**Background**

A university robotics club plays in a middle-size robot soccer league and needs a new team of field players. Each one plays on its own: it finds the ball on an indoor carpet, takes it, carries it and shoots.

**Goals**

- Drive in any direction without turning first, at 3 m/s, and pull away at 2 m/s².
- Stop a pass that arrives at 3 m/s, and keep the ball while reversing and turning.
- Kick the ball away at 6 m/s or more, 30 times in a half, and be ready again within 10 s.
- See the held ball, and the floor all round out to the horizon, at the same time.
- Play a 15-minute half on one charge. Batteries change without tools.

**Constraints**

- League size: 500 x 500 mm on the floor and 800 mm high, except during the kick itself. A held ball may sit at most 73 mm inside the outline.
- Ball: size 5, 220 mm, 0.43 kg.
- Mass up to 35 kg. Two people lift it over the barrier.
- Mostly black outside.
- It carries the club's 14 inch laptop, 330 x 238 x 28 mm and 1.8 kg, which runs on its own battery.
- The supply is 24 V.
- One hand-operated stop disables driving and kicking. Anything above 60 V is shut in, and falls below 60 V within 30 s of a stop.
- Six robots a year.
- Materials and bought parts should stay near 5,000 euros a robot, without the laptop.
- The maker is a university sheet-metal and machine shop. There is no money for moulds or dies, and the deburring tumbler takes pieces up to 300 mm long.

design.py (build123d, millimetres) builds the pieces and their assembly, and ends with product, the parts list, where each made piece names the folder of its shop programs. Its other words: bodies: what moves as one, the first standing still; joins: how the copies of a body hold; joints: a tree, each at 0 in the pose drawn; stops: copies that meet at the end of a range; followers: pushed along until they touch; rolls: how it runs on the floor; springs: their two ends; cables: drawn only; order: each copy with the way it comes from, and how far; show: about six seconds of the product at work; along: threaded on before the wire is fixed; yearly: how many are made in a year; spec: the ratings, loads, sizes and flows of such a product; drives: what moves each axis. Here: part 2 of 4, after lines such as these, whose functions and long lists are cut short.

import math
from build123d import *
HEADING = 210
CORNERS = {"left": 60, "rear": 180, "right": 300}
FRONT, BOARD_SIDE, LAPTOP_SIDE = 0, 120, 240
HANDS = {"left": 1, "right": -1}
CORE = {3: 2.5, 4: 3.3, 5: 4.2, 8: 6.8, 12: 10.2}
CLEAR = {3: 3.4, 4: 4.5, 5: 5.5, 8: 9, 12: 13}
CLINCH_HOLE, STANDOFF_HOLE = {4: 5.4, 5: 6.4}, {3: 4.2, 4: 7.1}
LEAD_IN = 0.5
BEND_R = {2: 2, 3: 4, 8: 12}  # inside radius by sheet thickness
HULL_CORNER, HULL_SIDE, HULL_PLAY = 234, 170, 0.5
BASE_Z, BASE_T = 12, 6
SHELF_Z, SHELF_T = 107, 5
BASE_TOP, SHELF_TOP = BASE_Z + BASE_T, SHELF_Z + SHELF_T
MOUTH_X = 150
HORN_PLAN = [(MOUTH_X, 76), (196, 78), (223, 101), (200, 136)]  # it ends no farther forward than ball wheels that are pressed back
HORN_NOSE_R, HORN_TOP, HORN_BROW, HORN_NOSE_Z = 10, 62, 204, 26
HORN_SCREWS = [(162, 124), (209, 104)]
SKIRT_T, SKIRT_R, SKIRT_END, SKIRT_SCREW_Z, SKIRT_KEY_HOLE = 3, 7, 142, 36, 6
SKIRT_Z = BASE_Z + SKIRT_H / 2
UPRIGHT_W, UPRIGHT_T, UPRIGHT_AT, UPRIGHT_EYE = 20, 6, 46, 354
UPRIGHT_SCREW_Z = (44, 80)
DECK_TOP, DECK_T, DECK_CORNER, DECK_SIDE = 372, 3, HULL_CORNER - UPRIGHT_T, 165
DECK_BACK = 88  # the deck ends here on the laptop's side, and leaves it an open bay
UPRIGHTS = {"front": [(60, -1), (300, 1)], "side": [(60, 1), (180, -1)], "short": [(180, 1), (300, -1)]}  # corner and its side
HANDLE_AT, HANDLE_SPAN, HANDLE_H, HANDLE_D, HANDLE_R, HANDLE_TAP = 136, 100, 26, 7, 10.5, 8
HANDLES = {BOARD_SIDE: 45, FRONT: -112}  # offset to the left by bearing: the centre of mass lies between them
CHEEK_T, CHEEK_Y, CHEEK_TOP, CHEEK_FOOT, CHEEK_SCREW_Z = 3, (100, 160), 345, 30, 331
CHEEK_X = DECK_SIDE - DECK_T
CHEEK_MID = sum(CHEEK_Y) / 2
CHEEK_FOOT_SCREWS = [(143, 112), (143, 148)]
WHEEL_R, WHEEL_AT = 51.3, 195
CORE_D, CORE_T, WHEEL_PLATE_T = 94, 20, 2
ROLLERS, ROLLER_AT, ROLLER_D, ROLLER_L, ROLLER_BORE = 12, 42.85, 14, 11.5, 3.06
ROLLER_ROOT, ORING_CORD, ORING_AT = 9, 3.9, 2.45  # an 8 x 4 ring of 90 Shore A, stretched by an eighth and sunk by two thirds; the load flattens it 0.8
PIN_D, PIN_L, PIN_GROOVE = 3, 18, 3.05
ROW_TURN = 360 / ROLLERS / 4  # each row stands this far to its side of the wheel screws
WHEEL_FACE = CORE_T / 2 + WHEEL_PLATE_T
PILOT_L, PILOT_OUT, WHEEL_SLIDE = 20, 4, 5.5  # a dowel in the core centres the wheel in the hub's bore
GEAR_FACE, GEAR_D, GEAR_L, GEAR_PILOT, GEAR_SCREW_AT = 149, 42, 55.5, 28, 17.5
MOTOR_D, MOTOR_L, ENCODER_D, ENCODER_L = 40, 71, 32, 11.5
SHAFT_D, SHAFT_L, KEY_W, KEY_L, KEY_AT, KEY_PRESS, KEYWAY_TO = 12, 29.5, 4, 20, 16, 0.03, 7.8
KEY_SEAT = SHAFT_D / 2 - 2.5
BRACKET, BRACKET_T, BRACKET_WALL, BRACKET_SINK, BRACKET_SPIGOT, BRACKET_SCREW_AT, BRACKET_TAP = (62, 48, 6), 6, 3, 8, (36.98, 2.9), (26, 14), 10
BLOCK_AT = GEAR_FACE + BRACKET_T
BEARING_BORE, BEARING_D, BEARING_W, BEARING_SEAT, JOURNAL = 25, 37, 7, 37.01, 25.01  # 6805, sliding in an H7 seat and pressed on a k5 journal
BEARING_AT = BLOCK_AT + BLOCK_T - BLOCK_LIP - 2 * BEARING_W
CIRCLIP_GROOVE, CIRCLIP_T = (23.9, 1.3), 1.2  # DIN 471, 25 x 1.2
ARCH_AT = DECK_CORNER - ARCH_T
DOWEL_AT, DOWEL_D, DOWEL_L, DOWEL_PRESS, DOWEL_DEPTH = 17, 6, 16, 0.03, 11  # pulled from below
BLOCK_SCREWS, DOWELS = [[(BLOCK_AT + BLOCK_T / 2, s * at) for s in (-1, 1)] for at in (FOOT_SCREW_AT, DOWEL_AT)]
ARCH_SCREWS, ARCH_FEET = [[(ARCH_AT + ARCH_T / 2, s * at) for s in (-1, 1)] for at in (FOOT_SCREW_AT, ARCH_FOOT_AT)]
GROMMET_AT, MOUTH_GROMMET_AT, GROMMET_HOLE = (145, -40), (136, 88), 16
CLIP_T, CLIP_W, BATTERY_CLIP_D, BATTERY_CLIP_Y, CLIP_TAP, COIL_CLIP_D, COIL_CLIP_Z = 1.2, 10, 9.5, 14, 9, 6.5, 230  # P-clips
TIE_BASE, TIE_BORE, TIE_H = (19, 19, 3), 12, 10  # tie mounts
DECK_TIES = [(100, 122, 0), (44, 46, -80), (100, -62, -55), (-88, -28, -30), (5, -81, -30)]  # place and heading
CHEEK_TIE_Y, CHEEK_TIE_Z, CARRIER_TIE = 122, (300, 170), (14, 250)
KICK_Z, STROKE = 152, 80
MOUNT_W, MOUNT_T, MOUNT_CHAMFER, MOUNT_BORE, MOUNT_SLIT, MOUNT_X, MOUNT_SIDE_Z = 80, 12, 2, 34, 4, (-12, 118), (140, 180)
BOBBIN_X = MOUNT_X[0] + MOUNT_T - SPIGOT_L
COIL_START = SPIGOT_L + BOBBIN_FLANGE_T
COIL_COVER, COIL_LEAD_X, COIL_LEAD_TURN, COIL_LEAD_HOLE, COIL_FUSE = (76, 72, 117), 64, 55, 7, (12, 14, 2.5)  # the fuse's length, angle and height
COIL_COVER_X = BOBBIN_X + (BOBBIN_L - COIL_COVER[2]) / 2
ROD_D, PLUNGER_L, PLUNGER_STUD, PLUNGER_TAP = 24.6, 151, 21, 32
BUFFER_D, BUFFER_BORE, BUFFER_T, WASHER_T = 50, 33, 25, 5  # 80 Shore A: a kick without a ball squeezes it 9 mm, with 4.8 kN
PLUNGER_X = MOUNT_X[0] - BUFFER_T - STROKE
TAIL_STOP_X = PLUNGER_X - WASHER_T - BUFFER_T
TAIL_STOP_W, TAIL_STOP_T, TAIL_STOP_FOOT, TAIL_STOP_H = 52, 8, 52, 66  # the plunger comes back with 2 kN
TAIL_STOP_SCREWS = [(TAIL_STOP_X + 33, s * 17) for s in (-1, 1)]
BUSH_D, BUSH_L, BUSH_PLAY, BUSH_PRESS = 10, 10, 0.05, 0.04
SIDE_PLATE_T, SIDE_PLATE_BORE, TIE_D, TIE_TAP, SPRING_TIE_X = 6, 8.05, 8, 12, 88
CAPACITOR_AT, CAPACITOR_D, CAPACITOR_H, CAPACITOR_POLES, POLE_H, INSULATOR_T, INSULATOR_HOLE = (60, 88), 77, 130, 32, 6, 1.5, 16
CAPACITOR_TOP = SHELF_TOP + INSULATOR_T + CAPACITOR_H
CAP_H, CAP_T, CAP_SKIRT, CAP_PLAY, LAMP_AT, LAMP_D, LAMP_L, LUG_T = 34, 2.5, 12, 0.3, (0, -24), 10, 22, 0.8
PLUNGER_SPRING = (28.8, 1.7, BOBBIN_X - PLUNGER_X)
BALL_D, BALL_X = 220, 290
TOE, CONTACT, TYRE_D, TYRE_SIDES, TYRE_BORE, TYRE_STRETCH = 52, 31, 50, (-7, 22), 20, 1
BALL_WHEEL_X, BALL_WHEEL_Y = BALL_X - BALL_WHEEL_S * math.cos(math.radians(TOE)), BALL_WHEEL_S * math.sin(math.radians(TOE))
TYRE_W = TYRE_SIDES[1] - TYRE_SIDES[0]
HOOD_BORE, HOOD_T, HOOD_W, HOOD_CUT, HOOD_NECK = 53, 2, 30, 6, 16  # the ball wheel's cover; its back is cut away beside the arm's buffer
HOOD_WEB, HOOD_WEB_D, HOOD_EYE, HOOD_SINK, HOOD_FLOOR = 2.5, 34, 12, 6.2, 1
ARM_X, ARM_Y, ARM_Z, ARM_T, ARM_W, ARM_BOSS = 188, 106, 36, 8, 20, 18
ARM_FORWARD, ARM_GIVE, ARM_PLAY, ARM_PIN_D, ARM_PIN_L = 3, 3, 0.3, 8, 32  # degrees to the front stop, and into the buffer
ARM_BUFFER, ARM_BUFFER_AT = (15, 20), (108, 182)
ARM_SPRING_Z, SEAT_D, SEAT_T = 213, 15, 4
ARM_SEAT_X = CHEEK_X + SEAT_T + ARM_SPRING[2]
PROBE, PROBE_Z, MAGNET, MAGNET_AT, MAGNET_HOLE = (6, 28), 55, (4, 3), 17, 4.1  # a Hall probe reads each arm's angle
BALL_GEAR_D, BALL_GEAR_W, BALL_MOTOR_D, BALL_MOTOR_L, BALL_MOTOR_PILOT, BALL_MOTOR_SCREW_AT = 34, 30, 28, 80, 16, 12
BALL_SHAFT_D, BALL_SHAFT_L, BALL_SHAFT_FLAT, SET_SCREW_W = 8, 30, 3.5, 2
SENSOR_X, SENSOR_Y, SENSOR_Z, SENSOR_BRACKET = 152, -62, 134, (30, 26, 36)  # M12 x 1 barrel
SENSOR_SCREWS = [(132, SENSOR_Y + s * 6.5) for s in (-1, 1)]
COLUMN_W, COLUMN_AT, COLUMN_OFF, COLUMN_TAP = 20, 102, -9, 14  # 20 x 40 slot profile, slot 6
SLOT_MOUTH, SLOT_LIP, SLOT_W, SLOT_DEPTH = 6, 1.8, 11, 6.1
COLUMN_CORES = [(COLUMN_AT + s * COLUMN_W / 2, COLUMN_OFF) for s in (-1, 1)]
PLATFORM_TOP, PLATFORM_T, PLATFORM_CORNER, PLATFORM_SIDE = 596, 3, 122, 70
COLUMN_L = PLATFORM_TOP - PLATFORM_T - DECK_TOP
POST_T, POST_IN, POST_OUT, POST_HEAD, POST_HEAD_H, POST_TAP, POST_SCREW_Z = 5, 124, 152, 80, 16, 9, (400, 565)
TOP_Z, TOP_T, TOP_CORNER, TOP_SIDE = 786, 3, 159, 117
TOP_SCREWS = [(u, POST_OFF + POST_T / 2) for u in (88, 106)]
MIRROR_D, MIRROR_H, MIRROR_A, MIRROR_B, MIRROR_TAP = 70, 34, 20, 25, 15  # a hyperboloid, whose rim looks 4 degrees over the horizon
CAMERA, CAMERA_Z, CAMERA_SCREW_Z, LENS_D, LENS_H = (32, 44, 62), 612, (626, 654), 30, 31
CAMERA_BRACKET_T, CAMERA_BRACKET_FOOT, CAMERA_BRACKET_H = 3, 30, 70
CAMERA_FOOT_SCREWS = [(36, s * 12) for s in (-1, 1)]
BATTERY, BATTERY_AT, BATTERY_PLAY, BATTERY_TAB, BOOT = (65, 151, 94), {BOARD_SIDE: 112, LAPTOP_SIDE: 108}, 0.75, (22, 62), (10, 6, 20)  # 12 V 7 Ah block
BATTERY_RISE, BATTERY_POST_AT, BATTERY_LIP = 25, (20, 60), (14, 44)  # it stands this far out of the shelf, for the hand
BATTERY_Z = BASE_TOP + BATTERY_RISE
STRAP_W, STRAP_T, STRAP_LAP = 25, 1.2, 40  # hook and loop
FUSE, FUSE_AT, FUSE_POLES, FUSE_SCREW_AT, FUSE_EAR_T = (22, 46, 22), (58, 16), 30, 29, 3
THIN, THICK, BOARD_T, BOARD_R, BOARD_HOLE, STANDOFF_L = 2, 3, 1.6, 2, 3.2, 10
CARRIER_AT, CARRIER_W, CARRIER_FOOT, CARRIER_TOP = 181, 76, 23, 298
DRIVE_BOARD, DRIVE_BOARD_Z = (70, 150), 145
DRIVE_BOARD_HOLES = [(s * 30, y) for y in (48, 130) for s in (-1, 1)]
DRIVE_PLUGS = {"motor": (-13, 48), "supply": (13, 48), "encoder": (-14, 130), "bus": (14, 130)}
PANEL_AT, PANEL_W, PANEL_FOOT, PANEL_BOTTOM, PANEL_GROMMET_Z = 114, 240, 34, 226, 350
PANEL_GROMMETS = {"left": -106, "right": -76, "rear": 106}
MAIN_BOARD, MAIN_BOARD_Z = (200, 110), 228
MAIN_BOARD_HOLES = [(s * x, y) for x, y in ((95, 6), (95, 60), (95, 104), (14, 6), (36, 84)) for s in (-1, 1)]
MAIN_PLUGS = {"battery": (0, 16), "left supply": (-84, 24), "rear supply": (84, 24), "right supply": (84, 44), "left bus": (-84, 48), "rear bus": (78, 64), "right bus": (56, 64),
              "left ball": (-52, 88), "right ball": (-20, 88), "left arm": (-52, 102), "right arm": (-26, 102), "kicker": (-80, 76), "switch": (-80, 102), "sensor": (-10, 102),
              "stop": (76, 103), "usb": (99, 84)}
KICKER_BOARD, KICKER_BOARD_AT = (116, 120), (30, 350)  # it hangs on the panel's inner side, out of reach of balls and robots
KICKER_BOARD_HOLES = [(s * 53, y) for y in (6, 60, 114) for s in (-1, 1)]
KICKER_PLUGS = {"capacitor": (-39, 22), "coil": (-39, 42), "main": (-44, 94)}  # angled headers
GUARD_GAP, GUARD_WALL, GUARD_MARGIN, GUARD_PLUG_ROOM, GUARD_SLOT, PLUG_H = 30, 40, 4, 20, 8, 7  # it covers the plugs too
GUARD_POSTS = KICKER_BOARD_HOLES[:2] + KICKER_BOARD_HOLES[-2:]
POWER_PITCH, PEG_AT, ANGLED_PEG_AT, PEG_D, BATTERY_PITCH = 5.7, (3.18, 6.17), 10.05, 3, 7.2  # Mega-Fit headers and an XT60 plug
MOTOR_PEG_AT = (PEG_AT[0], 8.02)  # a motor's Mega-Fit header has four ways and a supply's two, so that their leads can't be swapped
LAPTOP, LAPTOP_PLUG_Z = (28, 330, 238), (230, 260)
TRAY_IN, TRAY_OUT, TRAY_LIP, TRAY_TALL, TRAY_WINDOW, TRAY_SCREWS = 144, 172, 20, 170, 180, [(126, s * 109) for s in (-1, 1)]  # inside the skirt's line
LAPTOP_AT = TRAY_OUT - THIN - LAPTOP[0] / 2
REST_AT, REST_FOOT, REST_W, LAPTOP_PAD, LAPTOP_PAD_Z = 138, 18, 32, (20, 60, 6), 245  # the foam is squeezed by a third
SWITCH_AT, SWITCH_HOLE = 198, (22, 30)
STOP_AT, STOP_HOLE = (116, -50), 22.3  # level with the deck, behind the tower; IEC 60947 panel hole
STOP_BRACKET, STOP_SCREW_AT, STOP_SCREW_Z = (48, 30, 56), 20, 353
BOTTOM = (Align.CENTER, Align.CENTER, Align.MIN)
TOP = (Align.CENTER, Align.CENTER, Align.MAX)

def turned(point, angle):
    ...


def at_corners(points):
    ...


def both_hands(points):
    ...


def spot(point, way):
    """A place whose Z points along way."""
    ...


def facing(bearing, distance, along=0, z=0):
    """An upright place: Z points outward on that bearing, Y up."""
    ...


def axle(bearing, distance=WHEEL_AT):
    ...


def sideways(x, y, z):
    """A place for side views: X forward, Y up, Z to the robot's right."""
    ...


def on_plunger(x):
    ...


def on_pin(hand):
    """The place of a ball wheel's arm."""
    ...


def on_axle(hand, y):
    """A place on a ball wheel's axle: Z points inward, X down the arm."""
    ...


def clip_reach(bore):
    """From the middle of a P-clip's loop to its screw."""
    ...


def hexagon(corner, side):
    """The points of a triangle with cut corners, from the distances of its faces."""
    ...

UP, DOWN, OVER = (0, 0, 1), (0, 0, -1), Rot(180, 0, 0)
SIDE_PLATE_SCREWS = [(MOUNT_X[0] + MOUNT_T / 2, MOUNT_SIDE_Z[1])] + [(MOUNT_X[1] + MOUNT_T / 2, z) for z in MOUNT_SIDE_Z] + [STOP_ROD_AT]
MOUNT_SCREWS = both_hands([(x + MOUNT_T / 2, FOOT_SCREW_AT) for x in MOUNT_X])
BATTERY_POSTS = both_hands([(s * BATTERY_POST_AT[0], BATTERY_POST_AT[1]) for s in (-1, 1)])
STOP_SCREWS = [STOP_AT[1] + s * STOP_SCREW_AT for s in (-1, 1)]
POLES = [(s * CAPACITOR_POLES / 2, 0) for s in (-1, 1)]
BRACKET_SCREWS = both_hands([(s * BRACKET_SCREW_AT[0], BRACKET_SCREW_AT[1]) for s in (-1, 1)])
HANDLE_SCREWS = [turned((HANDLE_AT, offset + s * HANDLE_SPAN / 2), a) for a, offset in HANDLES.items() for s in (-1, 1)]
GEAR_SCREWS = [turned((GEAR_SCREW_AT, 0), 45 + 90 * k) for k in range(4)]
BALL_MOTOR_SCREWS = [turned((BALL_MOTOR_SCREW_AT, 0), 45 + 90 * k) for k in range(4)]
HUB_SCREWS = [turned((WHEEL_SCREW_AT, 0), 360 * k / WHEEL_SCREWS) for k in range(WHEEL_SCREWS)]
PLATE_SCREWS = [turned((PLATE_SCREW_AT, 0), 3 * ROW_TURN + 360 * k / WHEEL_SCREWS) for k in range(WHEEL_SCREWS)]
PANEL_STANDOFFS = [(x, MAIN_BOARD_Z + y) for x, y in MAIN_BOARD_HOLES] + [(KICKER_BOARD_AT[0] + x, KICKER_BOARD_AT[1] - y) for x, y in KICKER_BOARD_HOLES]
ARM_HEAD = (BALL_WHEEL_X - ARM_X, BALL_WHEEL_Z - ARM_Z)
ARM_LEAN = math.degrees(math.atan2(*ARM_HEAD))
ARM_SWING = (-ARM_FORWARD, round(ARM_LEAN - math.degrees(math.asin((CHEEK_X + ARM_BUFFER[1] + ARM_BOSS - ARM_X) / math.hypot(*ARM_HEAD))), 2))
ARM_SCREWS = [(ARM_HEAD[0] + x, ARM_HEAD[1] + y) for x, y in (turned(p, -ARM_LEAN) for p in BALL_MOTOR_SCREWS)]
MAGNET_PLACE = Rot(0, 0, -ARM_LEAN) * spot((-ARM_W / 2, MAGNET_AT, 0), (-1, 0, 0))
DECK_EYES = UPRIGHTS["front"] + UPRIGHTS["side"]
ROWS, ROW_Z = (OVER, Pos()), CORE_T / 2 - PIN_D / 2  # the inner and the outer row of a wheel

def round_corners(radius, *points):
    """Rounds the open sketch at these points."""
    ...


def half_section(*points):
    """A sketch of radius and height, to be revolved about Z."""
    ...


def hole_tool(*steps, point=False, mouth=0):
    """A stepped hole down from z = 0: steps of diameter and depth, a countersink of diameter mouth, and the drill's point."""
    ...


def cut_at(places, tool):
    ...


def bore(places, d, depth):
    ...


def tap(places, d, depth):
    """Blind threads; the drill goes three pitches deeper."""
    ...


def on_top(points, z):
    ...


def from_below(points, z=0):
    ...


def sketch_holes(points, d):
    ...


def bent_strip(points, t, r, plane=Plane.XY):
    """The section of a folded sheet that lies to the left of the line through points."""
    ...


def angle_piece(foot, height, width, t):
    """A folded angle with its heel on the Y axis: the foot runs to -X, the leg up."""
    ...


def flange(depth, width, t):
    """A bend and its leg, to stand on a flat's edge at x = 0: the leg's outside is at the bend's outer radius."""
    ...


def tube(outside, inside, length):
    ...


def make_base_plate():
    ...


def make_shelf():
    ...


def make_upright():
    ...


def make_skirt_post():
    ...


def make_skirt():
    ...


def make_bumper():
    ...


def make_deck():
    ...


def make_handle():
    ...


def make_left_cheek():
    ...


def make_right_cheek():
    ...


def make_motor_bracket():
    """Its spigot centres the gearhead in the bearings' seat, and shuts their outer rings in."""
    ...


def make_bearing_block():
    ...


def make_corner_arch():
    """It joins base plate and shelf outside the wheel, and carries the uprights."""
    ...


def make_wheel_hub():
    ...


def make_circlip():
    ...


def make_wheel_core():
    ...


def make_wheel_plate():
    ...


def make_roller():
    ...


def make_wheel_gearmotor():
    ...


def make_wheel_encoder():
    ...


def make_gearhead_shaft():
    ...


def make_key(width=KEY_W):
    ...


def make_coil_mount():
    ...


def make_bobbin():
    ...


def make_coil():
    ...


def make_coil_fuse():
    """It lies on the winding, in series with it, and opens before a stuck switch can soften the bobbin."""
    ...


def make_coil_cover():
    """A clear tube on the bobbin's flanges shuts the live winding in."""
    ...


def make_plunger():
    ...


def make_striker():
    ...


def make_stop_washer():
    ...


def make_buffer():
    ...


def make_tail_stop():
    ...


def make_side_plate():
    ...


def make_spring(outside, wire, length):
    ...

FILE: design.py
def make_terminal_cap():
    """It stands on the can's rim, over terminals and bleeder; two small holes vent it."""
    seat, room = CAPACITOR_D / 2 + CAP_PLAY, CAPACITOR_D / 2 - 3.5
    with BuildPart() as cap:
        revolve(half_section((seat, -CAP_SKIRT), (seat + CAP_T, -CAP_SKIRT), (seat + CAP_T, 1), (room + CAP_T, 4), (room + CAP_T, CAP_H + CAP_T), (0, CAP_H + CAP_T),
                             (0, CAP_H), (room, CAP_H), (room, 0), (seat, 0)), Axis.Z)
        bore([Pos(0, 0, CAP_H + CAP_T)], 12 + CAP_PLAY, CAP_T)
        bore([Pos(*LAMP_AT, CAP_H + CAP_T)], LAMP_D + CAP_PLAY, CAP_T)
        bore(on_top([turned(LAMP_AT, s * 45) for s in (-1, 1)], CAP_H + CAP_T), 2.5, CAP_T)
    return cap.part


def make_bleeder():
    with BuildPart() as bleeder:
        with BuildSketch():
            with Locations(*POLES):
                Circle(5)
                Rectangle(3, 20, align=(Align.CENTER, Align.MIN))
            sketch_holes(POLES, 5.3)
        extrude(amount=LUG_T)
        with Locations((0, 19)):
            Box(CAPACITOR_POLES, 9, 9, align=BOTTOM)
    return bleeder.part


def make_charge_lamp():
    r = LAMP_D / 2
    with BuildPart() as lamp:
        revolve(half_section((0, -LAMP_L), (r, -LAMP_L), (r, 0), (r + 1.5, 0), (r + 1.5, 2), (r - 1, 6), (0, 7)), Axis.Z)
    return lamp.part


# ---------------------------------------------------------------- ball wheels

def horn(hand):
    """The guide beside the ball. It carries the arm's pin in two bushes, lined up on the pin and bonded in, and its slot is the arm's front stop."""
    nose, half = HORN_PLAN[2][0], ARM_W / 2
    front, back = ARM_SWING[0] - ARM_LEAN, ARM_SWING[1] + ARM_GIVE - ARM_LEAN
    slot = [(-half - 2, -half - 2), (half + 2, -half - 2), turned((half + 2, half), front), turned((half, 18), front),
            turned((half, 40), front), turned((-half, 40), back), turned((-half, 14), back), (-half - 2, half)]
    with BuildPart() as guide:
        with BuildSketch(Plane.XY.offset(BASE_TOP)):
            Polygon(*[(x, hand * y) for x, y in [*HORN_PLAN, (MOUTH_X, HORN_PLAN[-1][1])][::hand]], align=None)
            round_corners(HORN_NOSE_R, *[(x, hand * y) for x, y in HORN_PLAN])
        extrude(amount=HORN_TOP - BASE_TOP)
        with BuildSketch(Plane.XZ):
            Polygon((HORN_BROW, HORN_TOP), (nose, HORN_NOSE_Z), (nose, HORN_TOP), align=None)
        extrude(amount=HULL_SIDE, both=True, mode=Mode.SUBTRACT)
        with BuildSketch(on_pin(hand)):
            Polygon(*slot, align=None)
        extrude(amount=ARM_T / 2 + ARM_PLAY, both=True, mode=Mode.SUBTRACT)
        bore([spot((ARM_X, hand * HULL_SIDE, ARM_Z), (0, hand, 0))], BUSH_D + ARM_PLAY, HULL_SIDE)  # room for the bond
        bore([spot((MOUTH_X, hand * ARM_Y, PROBE_Z), (-1, 0, 0))], PROBE[0] + ARM_PLAY, ARM_X - MOUTH_X)
        bore(from_below([(x, hand * y) for x, y in HORN_SCREWS], BASE_TOP), 5, 10)
    return guide.part


def make_left_horn():
    return horn(HANDS["left"])


def make_right_horn():
    return horn(HANDS["right"])


def make_roller_arm():
    seat, high = ARM_SEAT_X - ARM_X, ARM_SPRING_Z - ARM_Z
    with BuildPart() as arm:
        with BuildSketch():
            SlotCenterPoint((ARM_HEAD[0] / 2, ARM_HEAD[1] / 2), ARM_HEAD, ARM_W)
            with Locations(ARM_HEAD):
                Circle(ARM_BOSS)
            Polygon((seat, ARM_HEAD[1]), (ARM_HEAD[0] + 12, ARM_HEAD[1]), (seat + 10, high + 10), (seat, high + 10), align=None)
            with Locations((seat, high)):
                RectangleRounded(12, 8, 2)
            sketch_holes([(0, 0)], ARM_PIN_D - DOWEL_PRESS)
            sketch_holes([ARM_HEAD], BALL_MOTOR_PILOT + 0.2)
            sketch_holes(ARM_SCREWS, CLEAR[3])
        extrude(amount=ARM_T / 2, both=True)
        cut_at([MAGNET_PLACE], hole_tool((MAGNET_HOLE, MAGNET[1]), point=True))
    return arm.part


def make_spring_seat():
    with BuildPart() as seat:
        revolve(half_section((0, 0), (SEAT_D / 2, 0), (SEAT_D / 2, SEAT_T), (5.8, SEAT_T), (4.8, SEAT_T + 7), (0, SEAT_T + 7)), Axis.Z)
        bore([OVER], 4, 8)
    return seat.part


def make_arm_buffer():
    with BuildPart() as buffer:
        Cylinder(ARM_BUFFER[0] / 2, ARM_BUFFER[1], align=BOTTOM)
        revolve(half_section(*shank(4, 10), (2, 0), (0, 0)), Axis.Z)
    return buffer.part


def make_ball_wheel_hub():
    with BuildPart() as hub:
        with Locations((0, 0, TYRE_SIDES[0])):
            Cylinder(TYRE_BORE / 2, TYRE_W, align=BOTTOM)
        Hole(BALL_SHAFT_D / 2)
        chamfer(hub.edges().filter_by(GeomType.CIRCLE), LEAD_IN)
        bore([spot((TYRE_BORE / 2, 0, SET_SCREW_W), (1, 0, 0))], 4, TYRE_BORE / 2)
    return hub.part


def make_tyre():
    r, inside, (back, nose) = TYRE_D / 2, (TYRE_BORE - TYRE_STRETCH) / 2, TYRE_SIDES
    lip = (math.sqrt(r ** 2 - nose ** 2), nose)
    with BuildPart() as tyre:
        with BuildSketch(Plane.XZ):
            with BuildLine():
                Polyline(lip, (inside, nose), (inside, back), (r, back), (r, 0))
                RadiusArc((r, 0), lip, -r)
            make_face()
        revolve(axis=Axis.Z)
    return tyre.part


def make_ball_gearmotor():
    """An angle gear, with motor and encoder along X."""
    r = BALL_MOTOR_D / 2
    with BuildPart() as motor:
        revolve(half_section((0, 0), (r - 2, 0), (r - 2, 20), (r, 20), (r, BALL_MOTOR_L - 10), (r - 2, BALL_MOTOR_L - 10), (r - 2, BALL_MOTOR_L), (0, BALL_MOTOR_L)), Axis.Z)
    with BuildPart() as case:
        Cylinder(BALL_GEAR_D / 2, BALL_GEAR_W, align=TOP)
        fillet(case.faces().sort_by(Axis.Z)[0].edges(), 2.5)
        Cylinder(BALL_MOTOR_PILOT / 2, 2, align=BOTTOM)
        with Locations(spot((0, 0, -BALL_GEAR_W / 2), (1, 0, 0))):
            add(motor.part)
        bore([Pos(0, 0, 2)], BALL_SHAFT_D + 0.1, 26)
        bore(on_top(BALL_MOTOR_SCREWS, 0), 3, 7)
    return case.part


def make_ball_motor_shaft():
    with BuildPart() as shaft:
        revolve(half_section((0, -23.9), (BALL_SHAFT_D / 2, -23.9), (BALL_SHAFT_D / 2, BALL_SHAFT_L - LEAD_IN), (BALL_SHAFT_D / 2 - LEAD_IN, BALL_SHAFT_L), (0, BALL_SHAFT_L)), Axis.Z)
        with Locations((BALL_SHAFT_FLAT, 0, BALL_SHAFT_L)):
            Box(BALL_SHAFT_D, BALL_SHAFT_D, 15, align=(Align.MIN, Align.CENTER, Align.MAX), mode=Mode.SUBTRACT)
    return shaft.part


def ball_wheel_cover(hand):
    """It lies on the arm's inner face under the motor's screws, and shuts the wheel's top and back."""
    r = HOOD_BORE / 2 + HOOD_T
    with BuildPart() as cover:
        with BuildSketch():
            Circle(r)
            Circle(HOOD_BORE / 2, mode=Mode.SUBTRACT)
            with Locations(Rot(0, 0, hand * 45)):
                Rectangle(2 * r, 3 * r, align=(Align.MIN, Align.CENTER), mode=Mode.SUBTRACT)
        extrude(amount=HOOD_W)
        with Locations((0, -hand * (HOOD_NECK / 2 + r), 0)):
            Box(3 * r, 2 * r, HOOD_CUT, align=BOTTOM, mode=Mode.SUBTRACT)
        with BuildSketch():
            Circle(HOOD_WEB_D / 2)
            Rectangle((HOOD_BORE + HOOD_T / 2) / 2, HOOD_NECK, align=(Align.MAX, Align.CENTER))
        extrude(amount=HOOD_WEB)
        bore([Pos(0, 0, HOOD_WEB)], HOOD_EYE, HOOD_WEB)
        cut_at(on_top(BALL_MOTOR_SCREWS, HOOD_WEB), hole_tool((HOOD_SINK, HOOD_WEB - HOOD_FLOOR), (CLEAR[3], HOOD_WEB)))
    return cover.part


def make_left_ball_wheel_cover():
    return ball_wheel_cover(HANDS["left"])


def make_right_ball_wheel_cover():
    return ball_wheel_cover(HANDS["right"])


def make_sensor_bracket():
    foot, width, height = SENSOR_BRACKET
    with BuildPart() as bracket:
        with Locations((SENSOR_X, SENSOR_Y, 0)):
            add(angle_piece(foot, height, width, THIN))
        bore(on_top(SENSOR_SCREWS, THIN), CLEAR[4], THIN)
        bore([facing(FRONT, SENSOR_X, SENSOR_Y, SENSOR_Z - SHELF_TOP)], 12.4, THIN)
    return bracket.part


def make_ball_sensor():
    with BuildPart() as sensor:
        revolve(half_section((0, -30), (4, -30), (5, -22), (6, -22), (6, 14), (5, 15), (0, 15)), Axis.Z)
    return sensor.part


def make_ball():
    with BuildPart() as ball:
        Sphere(BALL_D / 2)
    return ball.part


# ---------------------------------------------------------------- tower

def column_section():
    """Outline and middle void of the slot profile, as points."""
    half, web = COLUMN_W / 2, 2.9
    slot = [(half, -SLOT_MOUTH / 2), (half - SLOT_LIP, -SLOT_MOUTH / 2), (half - SLOT_LIP, -SLOT_W / 2), (half - SLOT_DEPTH + SLOT_W / 2 - web, -SLOT_W / 2), (half - SLOT_DEPTH, -web)]
    slot += [(x, -y) for x, y in slot[::-1]]
    end = [turned(p, -90) for p in slot] + [(half, -half)] + slot + [(half, half)] + [turned(p, 90) for p in slot]
    end = [(x + half, y) for x, y in end]
    void = [(-2.8, -8), (2.8, -8), (2.8, -5.8), (6, -2.6), (6, 2.6), (2.8, 5.8), (2.8, 8), (-2.8, 8), (-2.8, 5.8), (-6, 2.6), (-6, -2.6), (-2.8, -5.8)]
    return end + [(-x, -y) for x, y in end], void


def make_column():
    outline, void = column_section()
    cores = [(s * COLUMN_W / 2, 0) for s in (-1, 1)]
    with BuildPart() as column:
        with BuildSketch():
            Polygon(*outline, align=None)
            Polygon(*void, align=None, mode=Mode.SUBTRACT)
            sketch_holes(cores, CORE[5])
        extrude(amount=COLUMN_L)
        bore(from_below(cores) + on_top(cores[:1], COLUMN_L), 5, COLUMN_TAP)
    return column.part


def make_slot_nut():
    with BuildPart() as nut:
        with BuildSketch(Plane.XZ):
            Polygon((-2.8, 1.2), (-2.8, 0), (-5.2, 0), (-5.2, -1.5), (-3, -3.7), (3, -3.7), (5.2, -1.5), (5.2, 0), (2.8, 0), (2.8, 1.2), align=None)
        extrude(amount=6, both=True)
        Hole(2)
    return nut.part


def make_mirror_post():
    top, shoulder = TOP_Z - TOP_T, PLATFORM_TOP - PLATFORM_T - 3
    outline = [(COLUMN_AT, DECK_TOP), (POST_OUT, DECK_TOP), (POST_OUT, top), (POST_HEAD, top), (POST_HEAD, top - POST_HEAD_H),
               (POST_IN, top - POST_HEAD_H), (POST_IN, shoulder), (COLUMN_AT, shoulder)]
    with BuildPart() as post:
        with BuildSketch():
            Polygon(*outline, align=None)
            round_corners(3, *outline[4:8])
            sketch_holes([(COLUMN_CORES[1][0], z) for z in POST_SCREW_Z], CLEAR[4])
        extrude(amount=POST_T / 2, both=True)
        tap([spot((u, top, 0), (0, 1, 0)) for u, _ in TOP_SCREWS], 3, POST_TAP)
    return post.part


def make_platform():
    with BuildPart() as plate:
        with BuildSketch():
            Polygon(*hexagon(PLATFORM_CORNER, PLATFORM_SIDE), align=None)
            fillet(vertices(), 2)
            sketch_holes([(0, 0)], GROMMET_HOLE)
            sketch_holes(at_corners(COLUMN_CORES[:1]), CLEAR[5])
            sketch_holes([turned(p, CORNERS["left"]) for p in CAMERA_FOOT_SCREWS], CLINCH_HOLE[4])
        extrude(amount=PLATFORM_T)
    return plate.part


def make_top_plate():
    with BuildPart() as plate:
        with BuildSketch():
            Polygon(*hexagon(TOP_CORNER, TOP_SIDE), align=None)
            fillet(vertices(), 2)
            sketch_holes([(0, 0)], CLEAR[8])
            sketch_holes(at_corners(TOP_SCREWS), CLEAR[3])
        extrude(amount=TOP_T)
    return plate.part


def mirror_point(r):
    return r, MIRROR_A * (math.hypot(1, r / MIRROR_B) - 1) - MIRROR_H


def mirror_arcs():
    """The hyperbola as four arcs, each through three of its points."""
    points = [mirror_point(MIRROR_D * k / 20) for k in (0, 1, 2, 3, 4, 5.5, 7, 8.5, 10)]
    return [points[k:k + 3] for k in range(0, len(points) - 1, 2)]


def make_mirror():
    """The lens's pupil lies in the hyperboloid's outer focus."""
    rim = MIRROR_D / 2
    with BuildPart() as mirror_:
        with BuildSketch(Plane.XZ):
            with BuildLine():
                for arc in mirror_arcs():
                    ThreePointArc(*arc)
                Polyline(mirror_point(rim), (rim, 0), (0, 0), mirror_point(0))
            make_face()
        revolve(axis=Axis.Z)
        tap([Pos(0, 0, 0)], 8, MIRROR_TAP)
    return mirror_.part


def make_camera_bracket():
    with BuildPart() as bracket:
        with Locations(Pos(CAMERA[0] / 2, 0, 0) * Rot(0, 0, 180)):
            add(angle_piece(CAMERA_BRACKET_FOOT, CAMERA_BRACKET_H, CAMERA[1], CAMERA_BRACKET_T))
        bore(on_top(CAMERA_FOOT_SCREWS, CAMERA_BRACKET_T), CLEAR[4], CAMERA_BRACKET_T)
        bore([facing(0, CAMERA[0] / 2 + CAMERA_BRACKET_T, 0, z - PLATFORM_TOP) for z in CAMERA_SCREW_Z], CLEAR[3], CAMERA_BRACKET_T)
    return bracket.part


def make_camera():
    with BuildPart() as camera:
        with BuildSketch():
            RectangleRounded(*CAMERA[:2], 3)
        extrude(amount=CAMERA[2])
        chamfer(camera.faces().sort_by(Axis.Z)[-1].edges(), 1.5)
        bore([Pos(0, 0, CAMERA[2])], 25.4, 6)  # C-mount
        bore([facing(0, CAMERA[0] / 2, 0, z - CAMERA_Z) for z in CAMERA_SCREW_Z], 3, 7)
        Box(8, 13, 10, align=TOP)
    return camera.part


def make_lens():
    r = LENS_D / 2
    with BuildPart() as lens:
        revolve(half_section((0, -4), (12.7, -4), (12.7, 0), (r - 1, 0), (r - 1, 4), (r, 4), (r, 11), (r - 1.5, 11), (r - 1.5, 15), (r, 15), (r, 22), (r - 1, 22), (r - 1, 25),
                             (r, 26), (r, LENS_H), (r - 2, LENS_H), (8, LENS_H - 4), (0, LENS_H - 3)), Axis.Z)
    return lens.part


def make_strip(length, width, t):
    with BuildPart() as strip:
        Box(length, width, t, align=BOTTOM)
    return strip.part


# ---------------------------------------------------------------- supply, boards and laptop

def make_battery():
    with BuildPart() as battery:
        with BuildSketch():
            RectangleRounded(*BATTERY[:2], 3)
        extrude(amount=BATTERY[2])
        fillet(battery.faces().sort_by(Axis.Z)[0].edges(), 2)
        with Locations(*[(s * BATTERY_TAB[0], BATTERY_TAB[1], BATTERY[2]) for s in (-1, 1)]):
            Box(6.3, 0.8, 6, align=BOTTOM)
    return battery.part


def make_battery_boot():
    with BuildPart() as boot:
        Box(*BOOT, align=BOTTOM)
        fillet(boot.edges().filter_by(Axis.Z), 2)
        Box(6.5, 0.76, 8, align=BOTTOM, mode=Mode.SUBTRACT)
    return boot.part


def make_battery_tray():
    """The strap passes between the two side lips."""
    (x, y), (high, wide) = [size / 2 + BATTERY_PLAY - BEND_R[THIN] for size in BATTERY[:2]], BATTERY_LIP
    with BuildPart() as tray:
        with BuildSketch():
            Rectangle(2 * x, 2 * y)
            RectangleRounded(36, 96, 10, mode=Mode.SUBTRACT)
            sketch_holes(BATTERY_POSTS, STANDOFF_HOLE[4])
        extrude(amount=THIN)
        with Locations(*[Rot(0, 0, a) * lip for a in (0, 180) for lip in (Pos(x, y / 2), Pos(0, y) * Rot(0, 0, 90))]):
            add(flange(high, wide, THIN))
    return tray.part


def make_battery_strap():
    """It is cinched round battery and tray."""
    with BuildPart() as strap:
        with BuildSketch(Plane.XZ):
            with Locations((0, (BATTERY[2] - THIN) / 2)):
                RectangleRounded(BATTERY[0] + 2 * STRAP_T, BATTERY[2] + THIN + 2 * STRAP_T, STRAP_T)
                Rectangle(BATTERY[0], BATTERY[2] + THIN, mode=Mode.SUBTRACT)
        extrude(amount=STRAP_W / 2, both=True)
    return strap.part


def make_battery_fuse():
    with BuildPart() as holder:
        with BuildSketch():
            SlotCenterToCenter(2 * FUSE_SCREW_AT, 12, rotation=90)
            sketch_holes([(0, s * FUSE_SCREW_AT) for s in (-1, 1)], CLEAR[4])
        extrude(amount=FUSE_EAR_T)
        with BuildSketch():
            RectangleRounded(*FUSE[:2], 4)
        extrude(amount=FUSE[2])
    return holder.part


def make_board_carrier():
    with BuildPart() as carrier:
        with Locations((CARRIER_AT, 0, 0)):
            add(angle_piece(CARRIER_FOOT, CARRIER_TOP - SHELF_TOP, CARRIER_W, THICK))
        bore(on_top(BLOCK_SCREWS, THICK), CLEAR[5], THICK)
        bore([facing(0, CARRIER_AT, x, DRIVE_BOARD_Z + y - SHELF_TOP) for x, y in DRIVE_BOARD_HOLES], STANDOFF_HOLE[3], THICK)
    return carrier.part


def make_board_panel():
    """It hangs under the deck by the screws of a handle."""
    top = DECK_TOP - DECK_T
    with BuildPart() as panel:
        with Locations(Pos(PANEL_AT - THIN, 0, 0) * Rot(0, 180, 0)):
            add(angle_piece(PANEL_FOOT, top - PANEL_BOTTOM, PANEL_W, THIN))
        bore(on_top([(HANDLE_AT, HANDLES[BOARD_SIDE] + s * HANDLE_SPAN / 2) for s in (-1, 1)], 0), CLEAR[4], THIN)
        bore([facing(0, PANEL_AT, x, z - top) for x, z in PANEL_STANDOFFS], STANDOFF_HOLE[3], THIN)
        bore([facing(0, PANEL_AT, x, PANEL_GROMMET_Z - top) for x in PANEL_GROMMETS.values()], GROMMET_HOLE, THIN)
    return panel.part


def bare_board(size, holes, pegs):
    with BuildPart() as board:
        with BuildSketch():
            RectangleRounded(*size, BOARD_R, align=(Align.CENTER, Align.MIN))
            sketch_holes(holes, BOARD_HOLE)
            sketch_holes(pegs, PEG_D)
        extrude(amount=BOARD_T)
    return board.part


def header_pegs(at, side=1, peg=PEG_AT):
    return [(at[0] + math.copysign(peg[0], side), at[1] + s * peg[1]) for s in (-1, 1)]


def make_drive_board():
    return bare_board(DRIVE_BOARD, DRIVE_BOARD_HOLES, header_pegs(DRIVE_PLUGS["motor"], peg=MOTOR_PEG_AT) + header_pegs(DRIVE_PLUGS["supply"]))


def make_main_board():
    headers = [MAIN_PLUGS[f"{corner} supply"] for corner in CORNERS]
    return bare_board(MAIN_BOARD, MAIN_BOARD_HOLES, [peg for at in headers for peg in header_pegs(at, at[0])])


def make_kicker_board():
    return bare_board(KICKER_BOARD, KICKER_BOARD_HOLES, [(x - ANGLED_PEG_AT, y) for x, y in (KICKER_PLUGS["capacitor"], KICKER_PLUGS["coil"])])


def make_kicker_guard():
    """A clear hood over the 380 V parts, with its origin over the board's. It goes on last, its slots over the plugged cables"""
    reach, middle = BEND_R[THIN] + THIN, (-GUARD_PLUG_ROOM / 2, KICKER_BOARD[1] / 2)
    flat = [size + 2 * (GUARD_MARGIN - reach) for size in (KICKER_BOARD[0] + GUARD_PLUG_ROOM, KICKER_BOARD[1])]
    with BuildPart() as guard:
        with BuildSketch():
            with Locations(middle):
                Rectangle(*flat)
            sketch_holes(GUARD_POSTS, CLEAR[3])
        extrude(amount=-THIN)
        for k in range(4):
            with Locations(Pos(*middle) * Rot(0, 0, 90 * k) * Pos(flat[k % 2] / 2, 0) * OVER):
                add(flange(GUARD_WALL, flat[1 - k % 2] - THIN, THIN))
        with BuildSketch(Plane.YZ.offset(middle[0] - flat[0] / 2)):
            with Locations(*[(y, -GUARD_WALL) for _, y in KICKER_PLUGS.values()]):
                SlotCenterToCenter(2 * (GUARD_WALL - THIN - GUARD_GAP + PLUG_H), GUARD_SLOT, rotation=90)
        extrude(amount=-reach, mode=Mode.SUBTRACT)
    return guard.part


def make_laptop_tray():
    far, half = TRAY_OUT - BEND_R[THIN] - THIN, LAPTOP[1] / 2 - 1
    with BuildPart() as tray:
        with BuildSketch():
            Polygon((TRAY_IN, -half), (far, -half), (far, half), (TRAY_IN, half), align=None)
            with Locations(*[(REST_AT - REST_FOOT, y) for _, y in TRAY_SCREWS]):
                RectangleRounded(2 * REST_FOOT, REST_W, 3, align=(Align.MIN, Align.CENTER))
            sketch_holes(TRAY_SCREWS, CLEAR[4])
        extrude(amount=THIN)
        with Locations((far, 0, 0)):
            add(flange(TRAY_TALL, 2 * half - THIN, THIN))
        with Locations(*[Pos((TRAY_IN + far) / 2, s * half, 0) * Rot(0, 0, s * 90) for s in (-1, 1)]):
            add(flange(TRAY_LIP, far - TRAY_IN - THIN, THIN))
        with BuildSketch(facing(0, TRAY_OUT, 0, TRAY_TALL)):  # a battery leaves through this window
            RectangleRounded(TRAY_WINDOW, 2 * (TRAY_TALL - TRAY_LIP), 10)
        extrude(amount=-THIN, mode=Mode.SUBTRACT)
    return tray.part


def make_laptop_rest():
    with BuildPart() as rest:
        with Locations((REST_AT, 0, 0)):
            add(angle_piece(REST_FOOT, TRAY_TALL, REST_W, THICK))
        bore([Pos(TRAY_SCREWS[0][0], 0, THICK)], CLEAR[4], THICK)
    return rest.part


def make_laptop_pad():
    """Its slopes let the laptop slide past."""
    wide, long, t = LAPTOP_PAD
    with BuildPart() as pad:
        with BuildSketch():
            Trapezoid(long, t, 25, align=(Align.CENTER, Align.MIN))
        extrude(amount=wide / 2, both=True)
    return pad.part


def make_laptop_strap():
    """From a rest over the laptop to the tray's wall; its two halves part on top."""
    rest, inner, outer, top, low = REST_AT - THICK, LAPTOP_AT - LAPTOP[0] / 2, LAPTOP_AT + LAPTOP[0] / 2, THIN + LAPTOP[2], TRAY_TALL - STRAP_LAP
    line = [(rest, low), (rest, TRAY_TALL + 2), (inner, top), (outer, top), (TRAY_OUT, TRAY_TALL + 2), (TRAY_OUT, low)]
    with BuildPart() as strap:
        extrude(bent_strip(line, STRAP_T, 3, Plane.XZ), STRAP_W / 2, both=True)
    return strap.part


def make_laptop():
    thick, wide, high = LAPTOP
    with BuildPart() as laptop:
        Box(*LAPTOP, align=BOTTOM)
        fillet(laptop.edges(), 3)
        with BuildSketch(Plane.YZ.offset(thick / 2 - 10)):
            with Locations((0, high / 2)):
                Rectangle(wide + 2, high + 2)
                Rectangle(wide - 6, high - 6, mode=Mode.SUBTRACT)
        extrude(amount=2, mode=Mode.SUBTRACT)
        with Locations(*[(-4, -wide / 2, z - SHELF_TOP - THIN) for z in LAPTOP_PLUG_Z]):
            Box(4.5, 10, 12, align=(Align.CENTER, Align.MIN, Align.CENTER), mode=Mode.SUBTRACT)
    return laptop.part


def make_angled_plug():
    with BuildPart() as plug:
        Box(4.54, 9, 12, align=(Align.CENTER, Align.MIN, Align.CENTER))
        with Locations((-2, 0, 0)):
            Box(16, 12, 16, align=(Align.CENTER, Align.MAX, Align.CENTER))
    return plug.part


def make_master_switch():
    long, wide = SWITCH_HOLE
    with BuildPart() as switch:
        Box(long + 4, wide + 3, 2, align=BOTTOM)
        Box(long - 0.2, wide - 4, 20, align=TOP)
        with BuildSketch(Plane.XZ):
            Polygon((-9, 2), (9, 2), (9, 6.5), (0, 3.5), (-9, 3), align=None)
        extrude(amount=wide / 2 - 3, both=True)
        with BuildSketch(Plane.YZ):
            for s in (-1, 1):
                catch = [(wide / 2 - 3, -18), (wide / 2 - 1.2, -18), (wide / 2 + 0.5, -DECK_T), (wide / 2 - 0.1, -DECK_T), (wide / 2 - 0.1, -0.5), (wide / 2 - 1, -0.5), (wide / 2 - 1, -5), (wide / 2 - 3, -16)]
                Polygon(*[(s * y, z) for y, z in catch[::s]], align=None)
        extrude(amount=5, both=True)
        with Locations((-5, 0, -20), (5, 0, -20)):
            Box(0.8, 6.3, 7, align=TOP)
    return switch.part


def make_stop_button():
    with BuildPart() as button:
        revolve(half_section((0, -30), (10, -30), (10, -14), (11, -14), (11, 0), (14.5, 0), (14.5, 5), (9, 6), (9, 15), (20, 17), (20, 23), (14, 27), (0, 28)), Axis.Z)
    return button.part


def make_stop_bracket():
    with BuildPart() as bracket:
        with Locations(Pos(DECK_BACK, STOP_AT[1], 0) * Rot(0, 180, 0)):
            add(angle_piece(*STOP_BRACKET, THICK))
        bore([Pos(*STOP_AT, 0)], STOP_HOLE, THICK)
        bore([facing(0, DECK_BACK + THICK, y, STOP_SCREW_Z - DECK_TOP) for y in STOP_SCREWS], CLEAR[4], THICK)
    return bracket.part


def make_grommet(t):
    r = GROMMET_HOLE / 2
    with BuildPart() as grommet:
        revolve(half_section((r - 2, 1.5), (r + 2, 1.5), (r + 2, 0), (r, 0), (r, -t), (r + 0.8, -t), (r - 0.5, -t - 1.5), (r - 2, -t - 1.5)), Axis.Z)
    return grommet.part


def make_p_clip(inside):
    """The cable runs along Y."""
    r = inside / 2 + CLIP_T
    with BuildPart() as clip:
        with BuildSketch(Plane.XZ):
            Rectangle(r + CLIP_W, 2 * CLIP_T, align=Align.MIN)
            with Locations((0, r)):
                Circle(r)
            sketch_holes([(0, r)], inside)
        extrude(amount=CLIP_W / 2, both=True)
        bore([Pos(clip_reach(inside), 0, 2 * CLIP_T)], CLEAR[4], 2 * CLIP_T)
    return clip.part

def make_tie_mount():
    """The cables run along Y."""
    with BuildPart() as mount:
        Box(*TIE_BASE, align=BOTTOM)
        with BuildSketch(Plane.XZ):
            with Locations((0, TIE_H)):
                Circle(TIE_BORE / 2 + CLIP_T)
                Circle(TIE_BORE / 2, mode=Mode.SUBTRACT)
        extrude(amount=2, both=True)
    return mount.part


# ---------------------------------------------------------------- standard parts

def shank(d, length):
    return [(0, -length), (0.38 * d, -length), (d / 2, 0.12 * d - length)]


def socket_screw(outline, key, top, depth):
    with BuildPart() as screw:
        revolve(half_section(*outline, (0, top)), Axis.Z)
        with BuildSketch(Plane.XY.offset(top)):
            RegularPolygon(key / 2, 6, major_radius=False)
        extrude(amount=-depth, mode=Mode.SUBTRACT)
    return screw.part


def make_cap_screw(d, length):
    r, key = {3: (2.75, 2.5), 4: (3.5, 3), 5: (4.25, 4)}[d]
    return socket_screw([*shank(d, length), (d / 2, 0), (r, 0), (r, 0.9 * d), (0.9 * r, d)], key, d, 0.55 * d)


def make_button_screw(d, length):
    r, high = 0.95 * d, 0.55 * d
    return socket_screw([*shank(d, length), (d / 2, 0), (r, 0), (r, 0.15 * high), (0.9 * r, 0.4 * high), (0.7 * r, 0.75 * high), (0.42 * r, high)], {3: 2, 4: 2.5, 5: 3}[d], high, 0.6 * high)


def make_sunk_screw(d, length):
    r = 1.12 * d
    return socket_screw([*shank(d, length), (d / 2, d / 2 - r), (r, 0)], {4: 2.5, 5: 3}[d], 0, 0.44 * d)


def make_set_screw(d, length):
    return socket_screw([*shank(d, length), (d / 2, 0)], d / 2, 0, 0.39 * length)


def hex_blank(flats, high):
    corner = flats / math.sqrt(3)
    with BuildPart() as blank:
        with BuildSketch():
            RegularPolygon(flats / 2, 6, major_radius=False)
        extrude(amount=high)
        revolve(half_section((0, 0), (flats / 2, 0), (corner + 0.1, 0.065 * flats), (corner + 0.1, high - 0.065 * flats), (flats / 2, high), (0, high)), Axis.Z, mode=Mode.INTERSECT)
    return blank.part


def make_nut(d, flats, high):
    with BuildPart() as nut:
        add(hex_blank(flats, high))
        Hole(d / 2)
    return nut.part


def make_lock_nut(d, flats, high, overall):
    with BuildPart() as nut:
        add(hex_blank(flats, high))
        with Locations((0, 0, high)):
            Cone(0.47 * flats, 0.4 * flats, overall - high, align=BOTTOM)
        Hole(d / 2)
    return nut.part


def make_cap_nut():
    with BuildPart() as nut:
        add(hex_blank(19, 15))
        bore([OVER], 12, 12)
    return nut.part


def make_gland():
    with BuildPart() as gland:
        add(hex_blank(15, 3.5))
        revolve(half_section((0, -8), (6, -8), (6, 5.5), (8.4, 5.5), (8.4, 16), (6, 22), (0, 22)), Axis.Z)
        Hole(3.25)
    return gland.part


def make_guard_post():
    with BuildPart() as post:
        add(hex_blank(5.5, GUARD_GAP))
        revolve(half_section(*shank(3, 6), (1.5, 0), (0, 0)), Axis.Z)
        bore([Pos(0, 0, GUARD_GAP)], 3, 7)
    return post.part


def make_mirror_bolt():
    with BuildPart() as bolt:
        add(hex_blank(13, 5.3))
        revolve(half_section(*shank(8, 16), (4, 0), (0, 0)), Axis.Z)
    return bolt.part


def make_clinch_nut(d):
    r = {4: 3.95, 5: 4.35}[d]
    with BuildPart() as nut:
        revolve(half_section((d / 2, -0.9), (CLINCH_HOLE[d] / 2, -0.9), (CLINCH_HOLE[d] / 2, 0), (r, 0), (r, 2), (d / 2, 2)), Axis.Z)
    return nut.part


def make_insert(d, length):
    with BuildPart() as insert:
        Cylinder((d + 1) / 2, length, align=TOP)
        Hole(d / 2)
    return insert.part


def make_dowel(d, length):
    with BuildPart() as pin:
        Cylinder(d / 2, length, align=BOTTOM)
        chamfer(pin.edges().filter_by(GeomType.CIRCLE), d / 10)
    return pin.part


def make_round(d, length):
    with BuildPart() as rod:
        Cylinder(d / 2, length, align=BOTTOM)
        chamfer(rod.edges().filter_by(GeomType.CIRCLE), 0.2)
    return rod.part


def make_oring():
    with BuildPart() as ring:
        Torus((ROLLER_ROOT + ORING_CORD) / 2, ORING_CORD / 2)
    return ring.part


def make_pull_dowel():
    with BuildPart() as pin:
        add(make_dowel(DOWEL_D, DOWEL_L))
        bore([OVER], 4, 6)
    return pin.part


# ---------------------------------------------------------------- assembly

ROBOT = Rot(0, 0, HEADING)
BEARINGS = list(CORNERS.values())
SIGNS = list(HANDS.values())
ROLLER_PLACES = [axle(a) * row * Rot(0, 0, ROW_TURN + 360 * k / ROLLERS) * Pos(ROLLER_AT, 0, ROW_Z) * Rot(90, 0, 0) for a in BEARINGS for row in ROWS for k in range(ROLLERS)]
BALL_MOTORS = [on_axle(hand, ARM_Y + ARM_T / 2) for hand in SIGNS]
BALL_WHEELS = [on_axle(hand, BALL_WHEEL_Y) for hand in SIGNS]
SEATS = [facing(FRONT, CHEEK_X, hand * ARM_Y, ARM_SPRING_Z) for hand in SIGNS]
ARM_BUFFERS = [facing(FRONT, CHEEK_X, hand * ARM_BUFFER_AT[0], ARM_BUFFER_AT[1]) for hand in SIGNS]
PROBES = [facing(FRONT, MOUTH_X, hand * ARM_Y, PROBE_Z) for hand in SIGNS]
HUB_BEARINGS = [axle(a, BEARING_AT + k * BEARING_W) for a in BEARINGS for k in (1, 0)]
BATTERIES = [Rot(0, 0, a) * Pos(at, 0, BATTERY_Z) * Rot(0, 0, turn) for (a, at), turn in zip(BATTERY_AT.items(), (180, 0))]  # terminals to the front, away from the plunger
TABS = [place * Pos(s * BATTERY_TAB[0], BATTERY_TAB[1], BATTERY[2]) for place in BATTERIES for s in (1, -1)]  # plus and minus of each
FUSES = [Rot(0, 0, hand * BOARD_SIDE) * Pos(FUSE_AT[0], -hand * FUSE_AT[1], SHELF_TOP) for hand in SIGNS]
DRIVE_BOARDS = [facing(a, CARRIER_AT - THICK + STANDOFF_L, 0, DRIVE_BOARD_Z) for a in BEARINGS]
MAIN_PLACE = facing(BOARD_SIDE, PANEL_AT - THIN + STANDOFF_L, 0, MAIN_BOARD_Z)
KICKER_PLACE = facing(BOARD_SIDE, PANEL_AT - STANDOFF_L, *KICKER_BOARD_AT) * OVER
COIL_LEAD = on_plunger(COIL_LEAD_X) * Rot(0, 0, COIL_LEAD_TURN)
CAP_PLACE = Pos(*CAPACITOR_AT, CAPACITOR_TOP)
BATTERY_CLIPS = on_top([(MOUNT_X[0] + MOUNT_T / 2 - clip_reach(BATTERY_CLIP_D), s * BATTERY_CLIP_Y) for s in (-1, 1)], KICK_Z + MOUNT_W / 2)
COIL_CLIP = sideways(COIL_LEAD_X, MOUNT_W / 2, COIL_CLIP_Z)
UNDER_DECK = [Pos(x, y, DECK_TOP - DECK_T) * Rot(0, 0, heading + 90) * OVER for x, y, heading in DECK_TIES]
ON_CHEEKS = [facing(FRONT, CHEEK_X - CHEEK_T, hand * CHEEK_TIE_Y, z) * OVER for hand in SIGNS for z in CHEEK_TIE_Z]
ON_CARRIER = facing(CORNERS["right"], CARRIER_AT - THICK, *CARRIER_TIE) * OVER
SENSOR_PLACE = facing(FRONT, SENSOR_X, SENSOR_Y, SENSOR_Z)
STOP_PLACE = Rot(0, 0, LAPTOP_SIDE) * Pos(*STOP_AT, DECK_TOP)
CAMERA_TURN = Rot(0, 0, CORNERS["left"])


def placed(piece, *places):
    return [ROBOT * place * piece for place in places]


def left_and_right(z):
    return Pos(0, 0, z), Pos(0, 0, z) * OVER


if __name__ == "__main__":
    assembly = Compound(children=[
        *placed(make_base_plate(), Pos(0, 0, BASE_Z)),  # Base plate
        *placed(make_shelf(), Pos(0, 0, SHELF_Z)),  # Shelf
        *placed(make_upright(), *[facing(a, DECK_CORNER, s * UPRIGHT_AT) for a, s in UPRIGHTS["front"]]),  # Front upright
        *placed(make_upright(), *[facing(a, DECK_CORNER, s * UPRIGHT_AT) for a, s in UPRIGHTS["side"]]),  # Side upright
        *placed(make_skirt_post(), *[facing(a, DECK_CORNER, s * UPRIGHT_AT) for a, s in UPRIGHTS["short"]]),  # Skirt post
        *placed(make_skirt(), *left_and_right(SKIRT_Z)),  # Skirt
        *placed(make_bumper(), *left_and_right(SKIRT_Z)),  # Bumper
        *placed(make_deck(), Pos(0, 0, DECK_TOP)),  # Deck
        *placed(make_handle(), *[Rot(0, 0, a) * Pos(HANDLE_AT, offset, DECK_TOP) for a, offset in HANDLES.items()]),  # Handle
        *placed(make_left_cheek(), Pos(0, 0, SHELF_TOP)),  # Left cheek
        *placed(make_right_cheek(), Pos(0, 0, SHELF_TOP)),  # Right cheek
        *placed(make_pull_dowel(), *on_top(at_corners(DOWELS), BASE_Z)),  # Block dowel
        *placed(make_sunk_screw(5, 16), *from_below(at_corners(BLOCK_SCREWS), BASE_Z)),  # Base screw
        *placed(make_button_screw(5, 16), *from_below(at_corners(ARCH_FEET), BASE_Z)),  # Arch screw
        *placed(make_cap_screw(5, 16), *on_top(at_corners(BLOCK_SCREWS), SHELF_TOP + THICK), *on_top(at_corners(ARCH_SCREWS), SHELF_TOP)),  # Shelf screw
        *placed(make_sunk_screw(5, 16), *[facing(a, HULL_CORNER, s * UPRIGHT_AT, z) for a in BEARINGS for s in (-1, 1) for z in UPRIGHT_SCREW_Z]),  # Upright screw
        *placed(make_button_screw(4, 8), *[facing(a, HULL_CORNER + SKIRT_T, s * UPRIGHT_AT, SKIRT_Z + k * SKIRT_SCREW_Z) for a in BEARINGS for s in (-1, 1) for k in (-1, 1)]),  # Skirt screw
        *placed(make_button_screw(5, 12), *[facing(a, HULL_CORNER, s * UPRIGHT_AT, UPRIGHT_EYE) for a, s in DECK_EYES]),  # Deck screw
        *placed(make_clinch_nut(5), *[facing(a, DECK_CORNER - DECK_T, s * UPRIGHT_AT, UPRIGHT_EYE) * OVER for a, s in DECK_EYES]),  # Deck nut
        *placed(make_cap_screw(4, 12), *from_below(HANDLE_SCREWS[:2], DECK_TOP - DECK_T - THIN)),  # Panel screw
        *placed(make_cap_screw(4, 10), *from_below(HANDLE_SCREWS[2:], DECK_TOP - DECK_T)),  # Handle screw
        *placed(make_cap_screw(4, 8), *on_top(both_hands(CHEEK_FOOT_SCREWS), SHELF_TOP + CHEEK_T)),  # Cheek foot screw
        *placed(make_button_screw(4, 10), *[facing(FRONT, DECK_SIDE, hand * CHEEK_MID, CHEEK_SCREW_Z) for hand in SIGNS]),  # Cheek top screw
        *placed(make_clinch_nut(4), *[facing(FRONT, CHEEK_X - CHEEK_T, hand * CHEEK_MID, CHEEK_SCREW_Z) * OVER for hand in SIGNS]),  # Cheek nut

        *placed(make_motor_bracket(), *[axle(a, GEAR_FACE) for a in BEARINGS]),  # Motor bracket
        *placed(make_cap_screw(4, 14), *[axle(a, GEAR_FACE) * place for a in BEARINGS for place in from_below(BRACKET_SCREWS)]),  # Bracket screw
        *placed(make_bearing_block(), *[axle(a, BLOCK_AT) for a in BEARINGS]),  # Bearing block
        *placed(make_corner_arch(), *[axle(a, ARCH_AT) for a in BEARINGS]),  # Corner arch
        *placed(make_wheel_gearmotor(), *[axle(a, GEAR_FACE) for a in BEARINGS]),  # Wheel gearmotor
        *placed(make_gearhead_shaft(), *[axle(a, GEAR_FACE) for a in BEARINGS]),  # Gearhead shaft
        *placed(make_wheel_encoder(), *[axle(a, GEAR_FACE - GEAR_L - MOTOR_L) for a in BEARINGS]),  # Wheel encoder
        *placed(make_button_screw(4, 10), *[axle(a, GEAR_FACE + BRACKET_WALL) * Pos(*p) for a in BEARINGS for p in GEAR_SCREWS]),  # Gearhead screw
        *placed(make_key(), *[axle(a, GEAR_FACE + KEY_AT) * Pos(KEY_SEAT, 0) for a in BEARINGS]),  # Key
        *placed(make_wheel_hub(), *[axle(a) for a in BEARINGS]),  # Wheel hub
        *placed(make_circlip(), *[axle(a, BEARING_AT - CIRCLIP_T) for a in BEARINGS]),  # Hub circlip
        *placed(tube(28.8, BEARING_BORE, BEARING_W), *HUB_BEARINGS),  # Bearing inner ring
        *placed(tube(BEARING_D, 29.2, BEARING_W), *HUB_BEARINGS),  # Bearing outer ring
        *placed(make_wheel_core(), *[axle(a) for a in BEARINGS]),  # Wheel core
        *placed(make_dowel(SHAFT_D, PILOT_L), *[axle(a, WHEEL_AT - WHEEL_FACE - PILOT_OUT) for a in BEARINGS]),  # Wheel pilot
        *placed(make_wheel_plate(), *[axle(a) * row * Pos(0, 0, CORE_T / 2) for a in BEARINGS for row in ROWS]),  # Wheel plate
        *placed(make_button_screw(3, 8), *[axle(a) * row * Pos(*p, WHEEL_FACE) for a in BEARINGS for row in ROWS for p in PLATE_SCREWS]),  # Wheel plate screw
        *placed(make_button_screw(4, 30), *[axle(a) * Pos(*p, WHEEL_FACE) for a in BEARINGS for p in HUB_SCREWS]),  # Wheel screw
        *placed(make_roller(), *ROLLER_PLACES),  # Roller
        *placed(make_dowel(PIN_D, PIN_L), *[place * Pos(0, 0, -PIN_L / 2) for place in ROLLER_PLACES]),  # Roller pin
        *placed(make_oring(), *[place * Pos(0, 0, s * ORING_AT) for place in ROLLER_PLACES for s in (-1, 1)]),  # Roller O-ring

        *placed(make_coil_mount(), on_plunger(MOUNT_X[0]), on_plunger(MOUNT_X[1] + MOUNT_T) * Rot(0, 180, 0)),  # Coil mount
        *placed(make_cap_screw(5, 16), *from_below(MOUNT_SCREWS, SHELF_Z)),  # Mount screw
        *placed(make_bobbin(), on_plunger(BOBBIN_X)),  # Bobbin
        *placed(make_coil(), on_plunger(BOBBIN_X + COIL_START)),  # Coil
        *placed(make_coil_fuse(), COIL_LEAD * Pos(0, 0, COIL_FUSE[0]) * Rot(0, 0, -COIL_FUSE[1] / 2)),  # Coil fuse
        *placed(make_coil_cover(), COIL_LEAD * Pos(0, 0, COIL_COVER_X - COIL_LEAD_X)),  # Coil cover
        *placed(make_plunger(), on_plunger(PLUNGER_X)),  # Plunger
        *placed(make_striker(), on_plunger(PLUNGER_X + PLUNGER_L)),  # Striker
        *placed(make_stop_washer(), on_plunger(PLUNGER_X - WASHER_T)),  # Stop washer
        *placed(make_lock_nut(12, 18, 10.8, 14.4), on_plunger(PLUNGER_X - WASHER_T) * OVER),  # Tail nut
        *placed(make_spring(*PLUNGER_SPRING), on_plunger(PLUNGER_X)),  # Plunger spring
        *placed(make_buffer(), on_plunger(MOUNT_X[0] - BUFFER_T), on_plunger(TAIL_STOP_X)),  # Buffer
        *placed(make_tail_stop(), Pos(0, 0, SHELF_TOP)),  # Tail stop
        *placed(make_cap_screw(5, 14), *on_top(TAIL_STOP_SCREWS, SHELF_TOP + TAIL_STOP_T)),  # Tail stop screw
        *placed(make_side_plate(), *[sideways(0, hand * (MOUNT_W + SIDE_PLATE_T) / 2, 0) for hand in SIGNS]),  # Side plate
        *placed(make_cap_screw(5, 16), *[spot((x, hand * (MOUNT_W / 2 + SIDE_PLATE_T), z), (0, hand, 0)) for hand in SIGNS for x, z in SIDE_PLATE_SCREWS]),  # Side plate screw
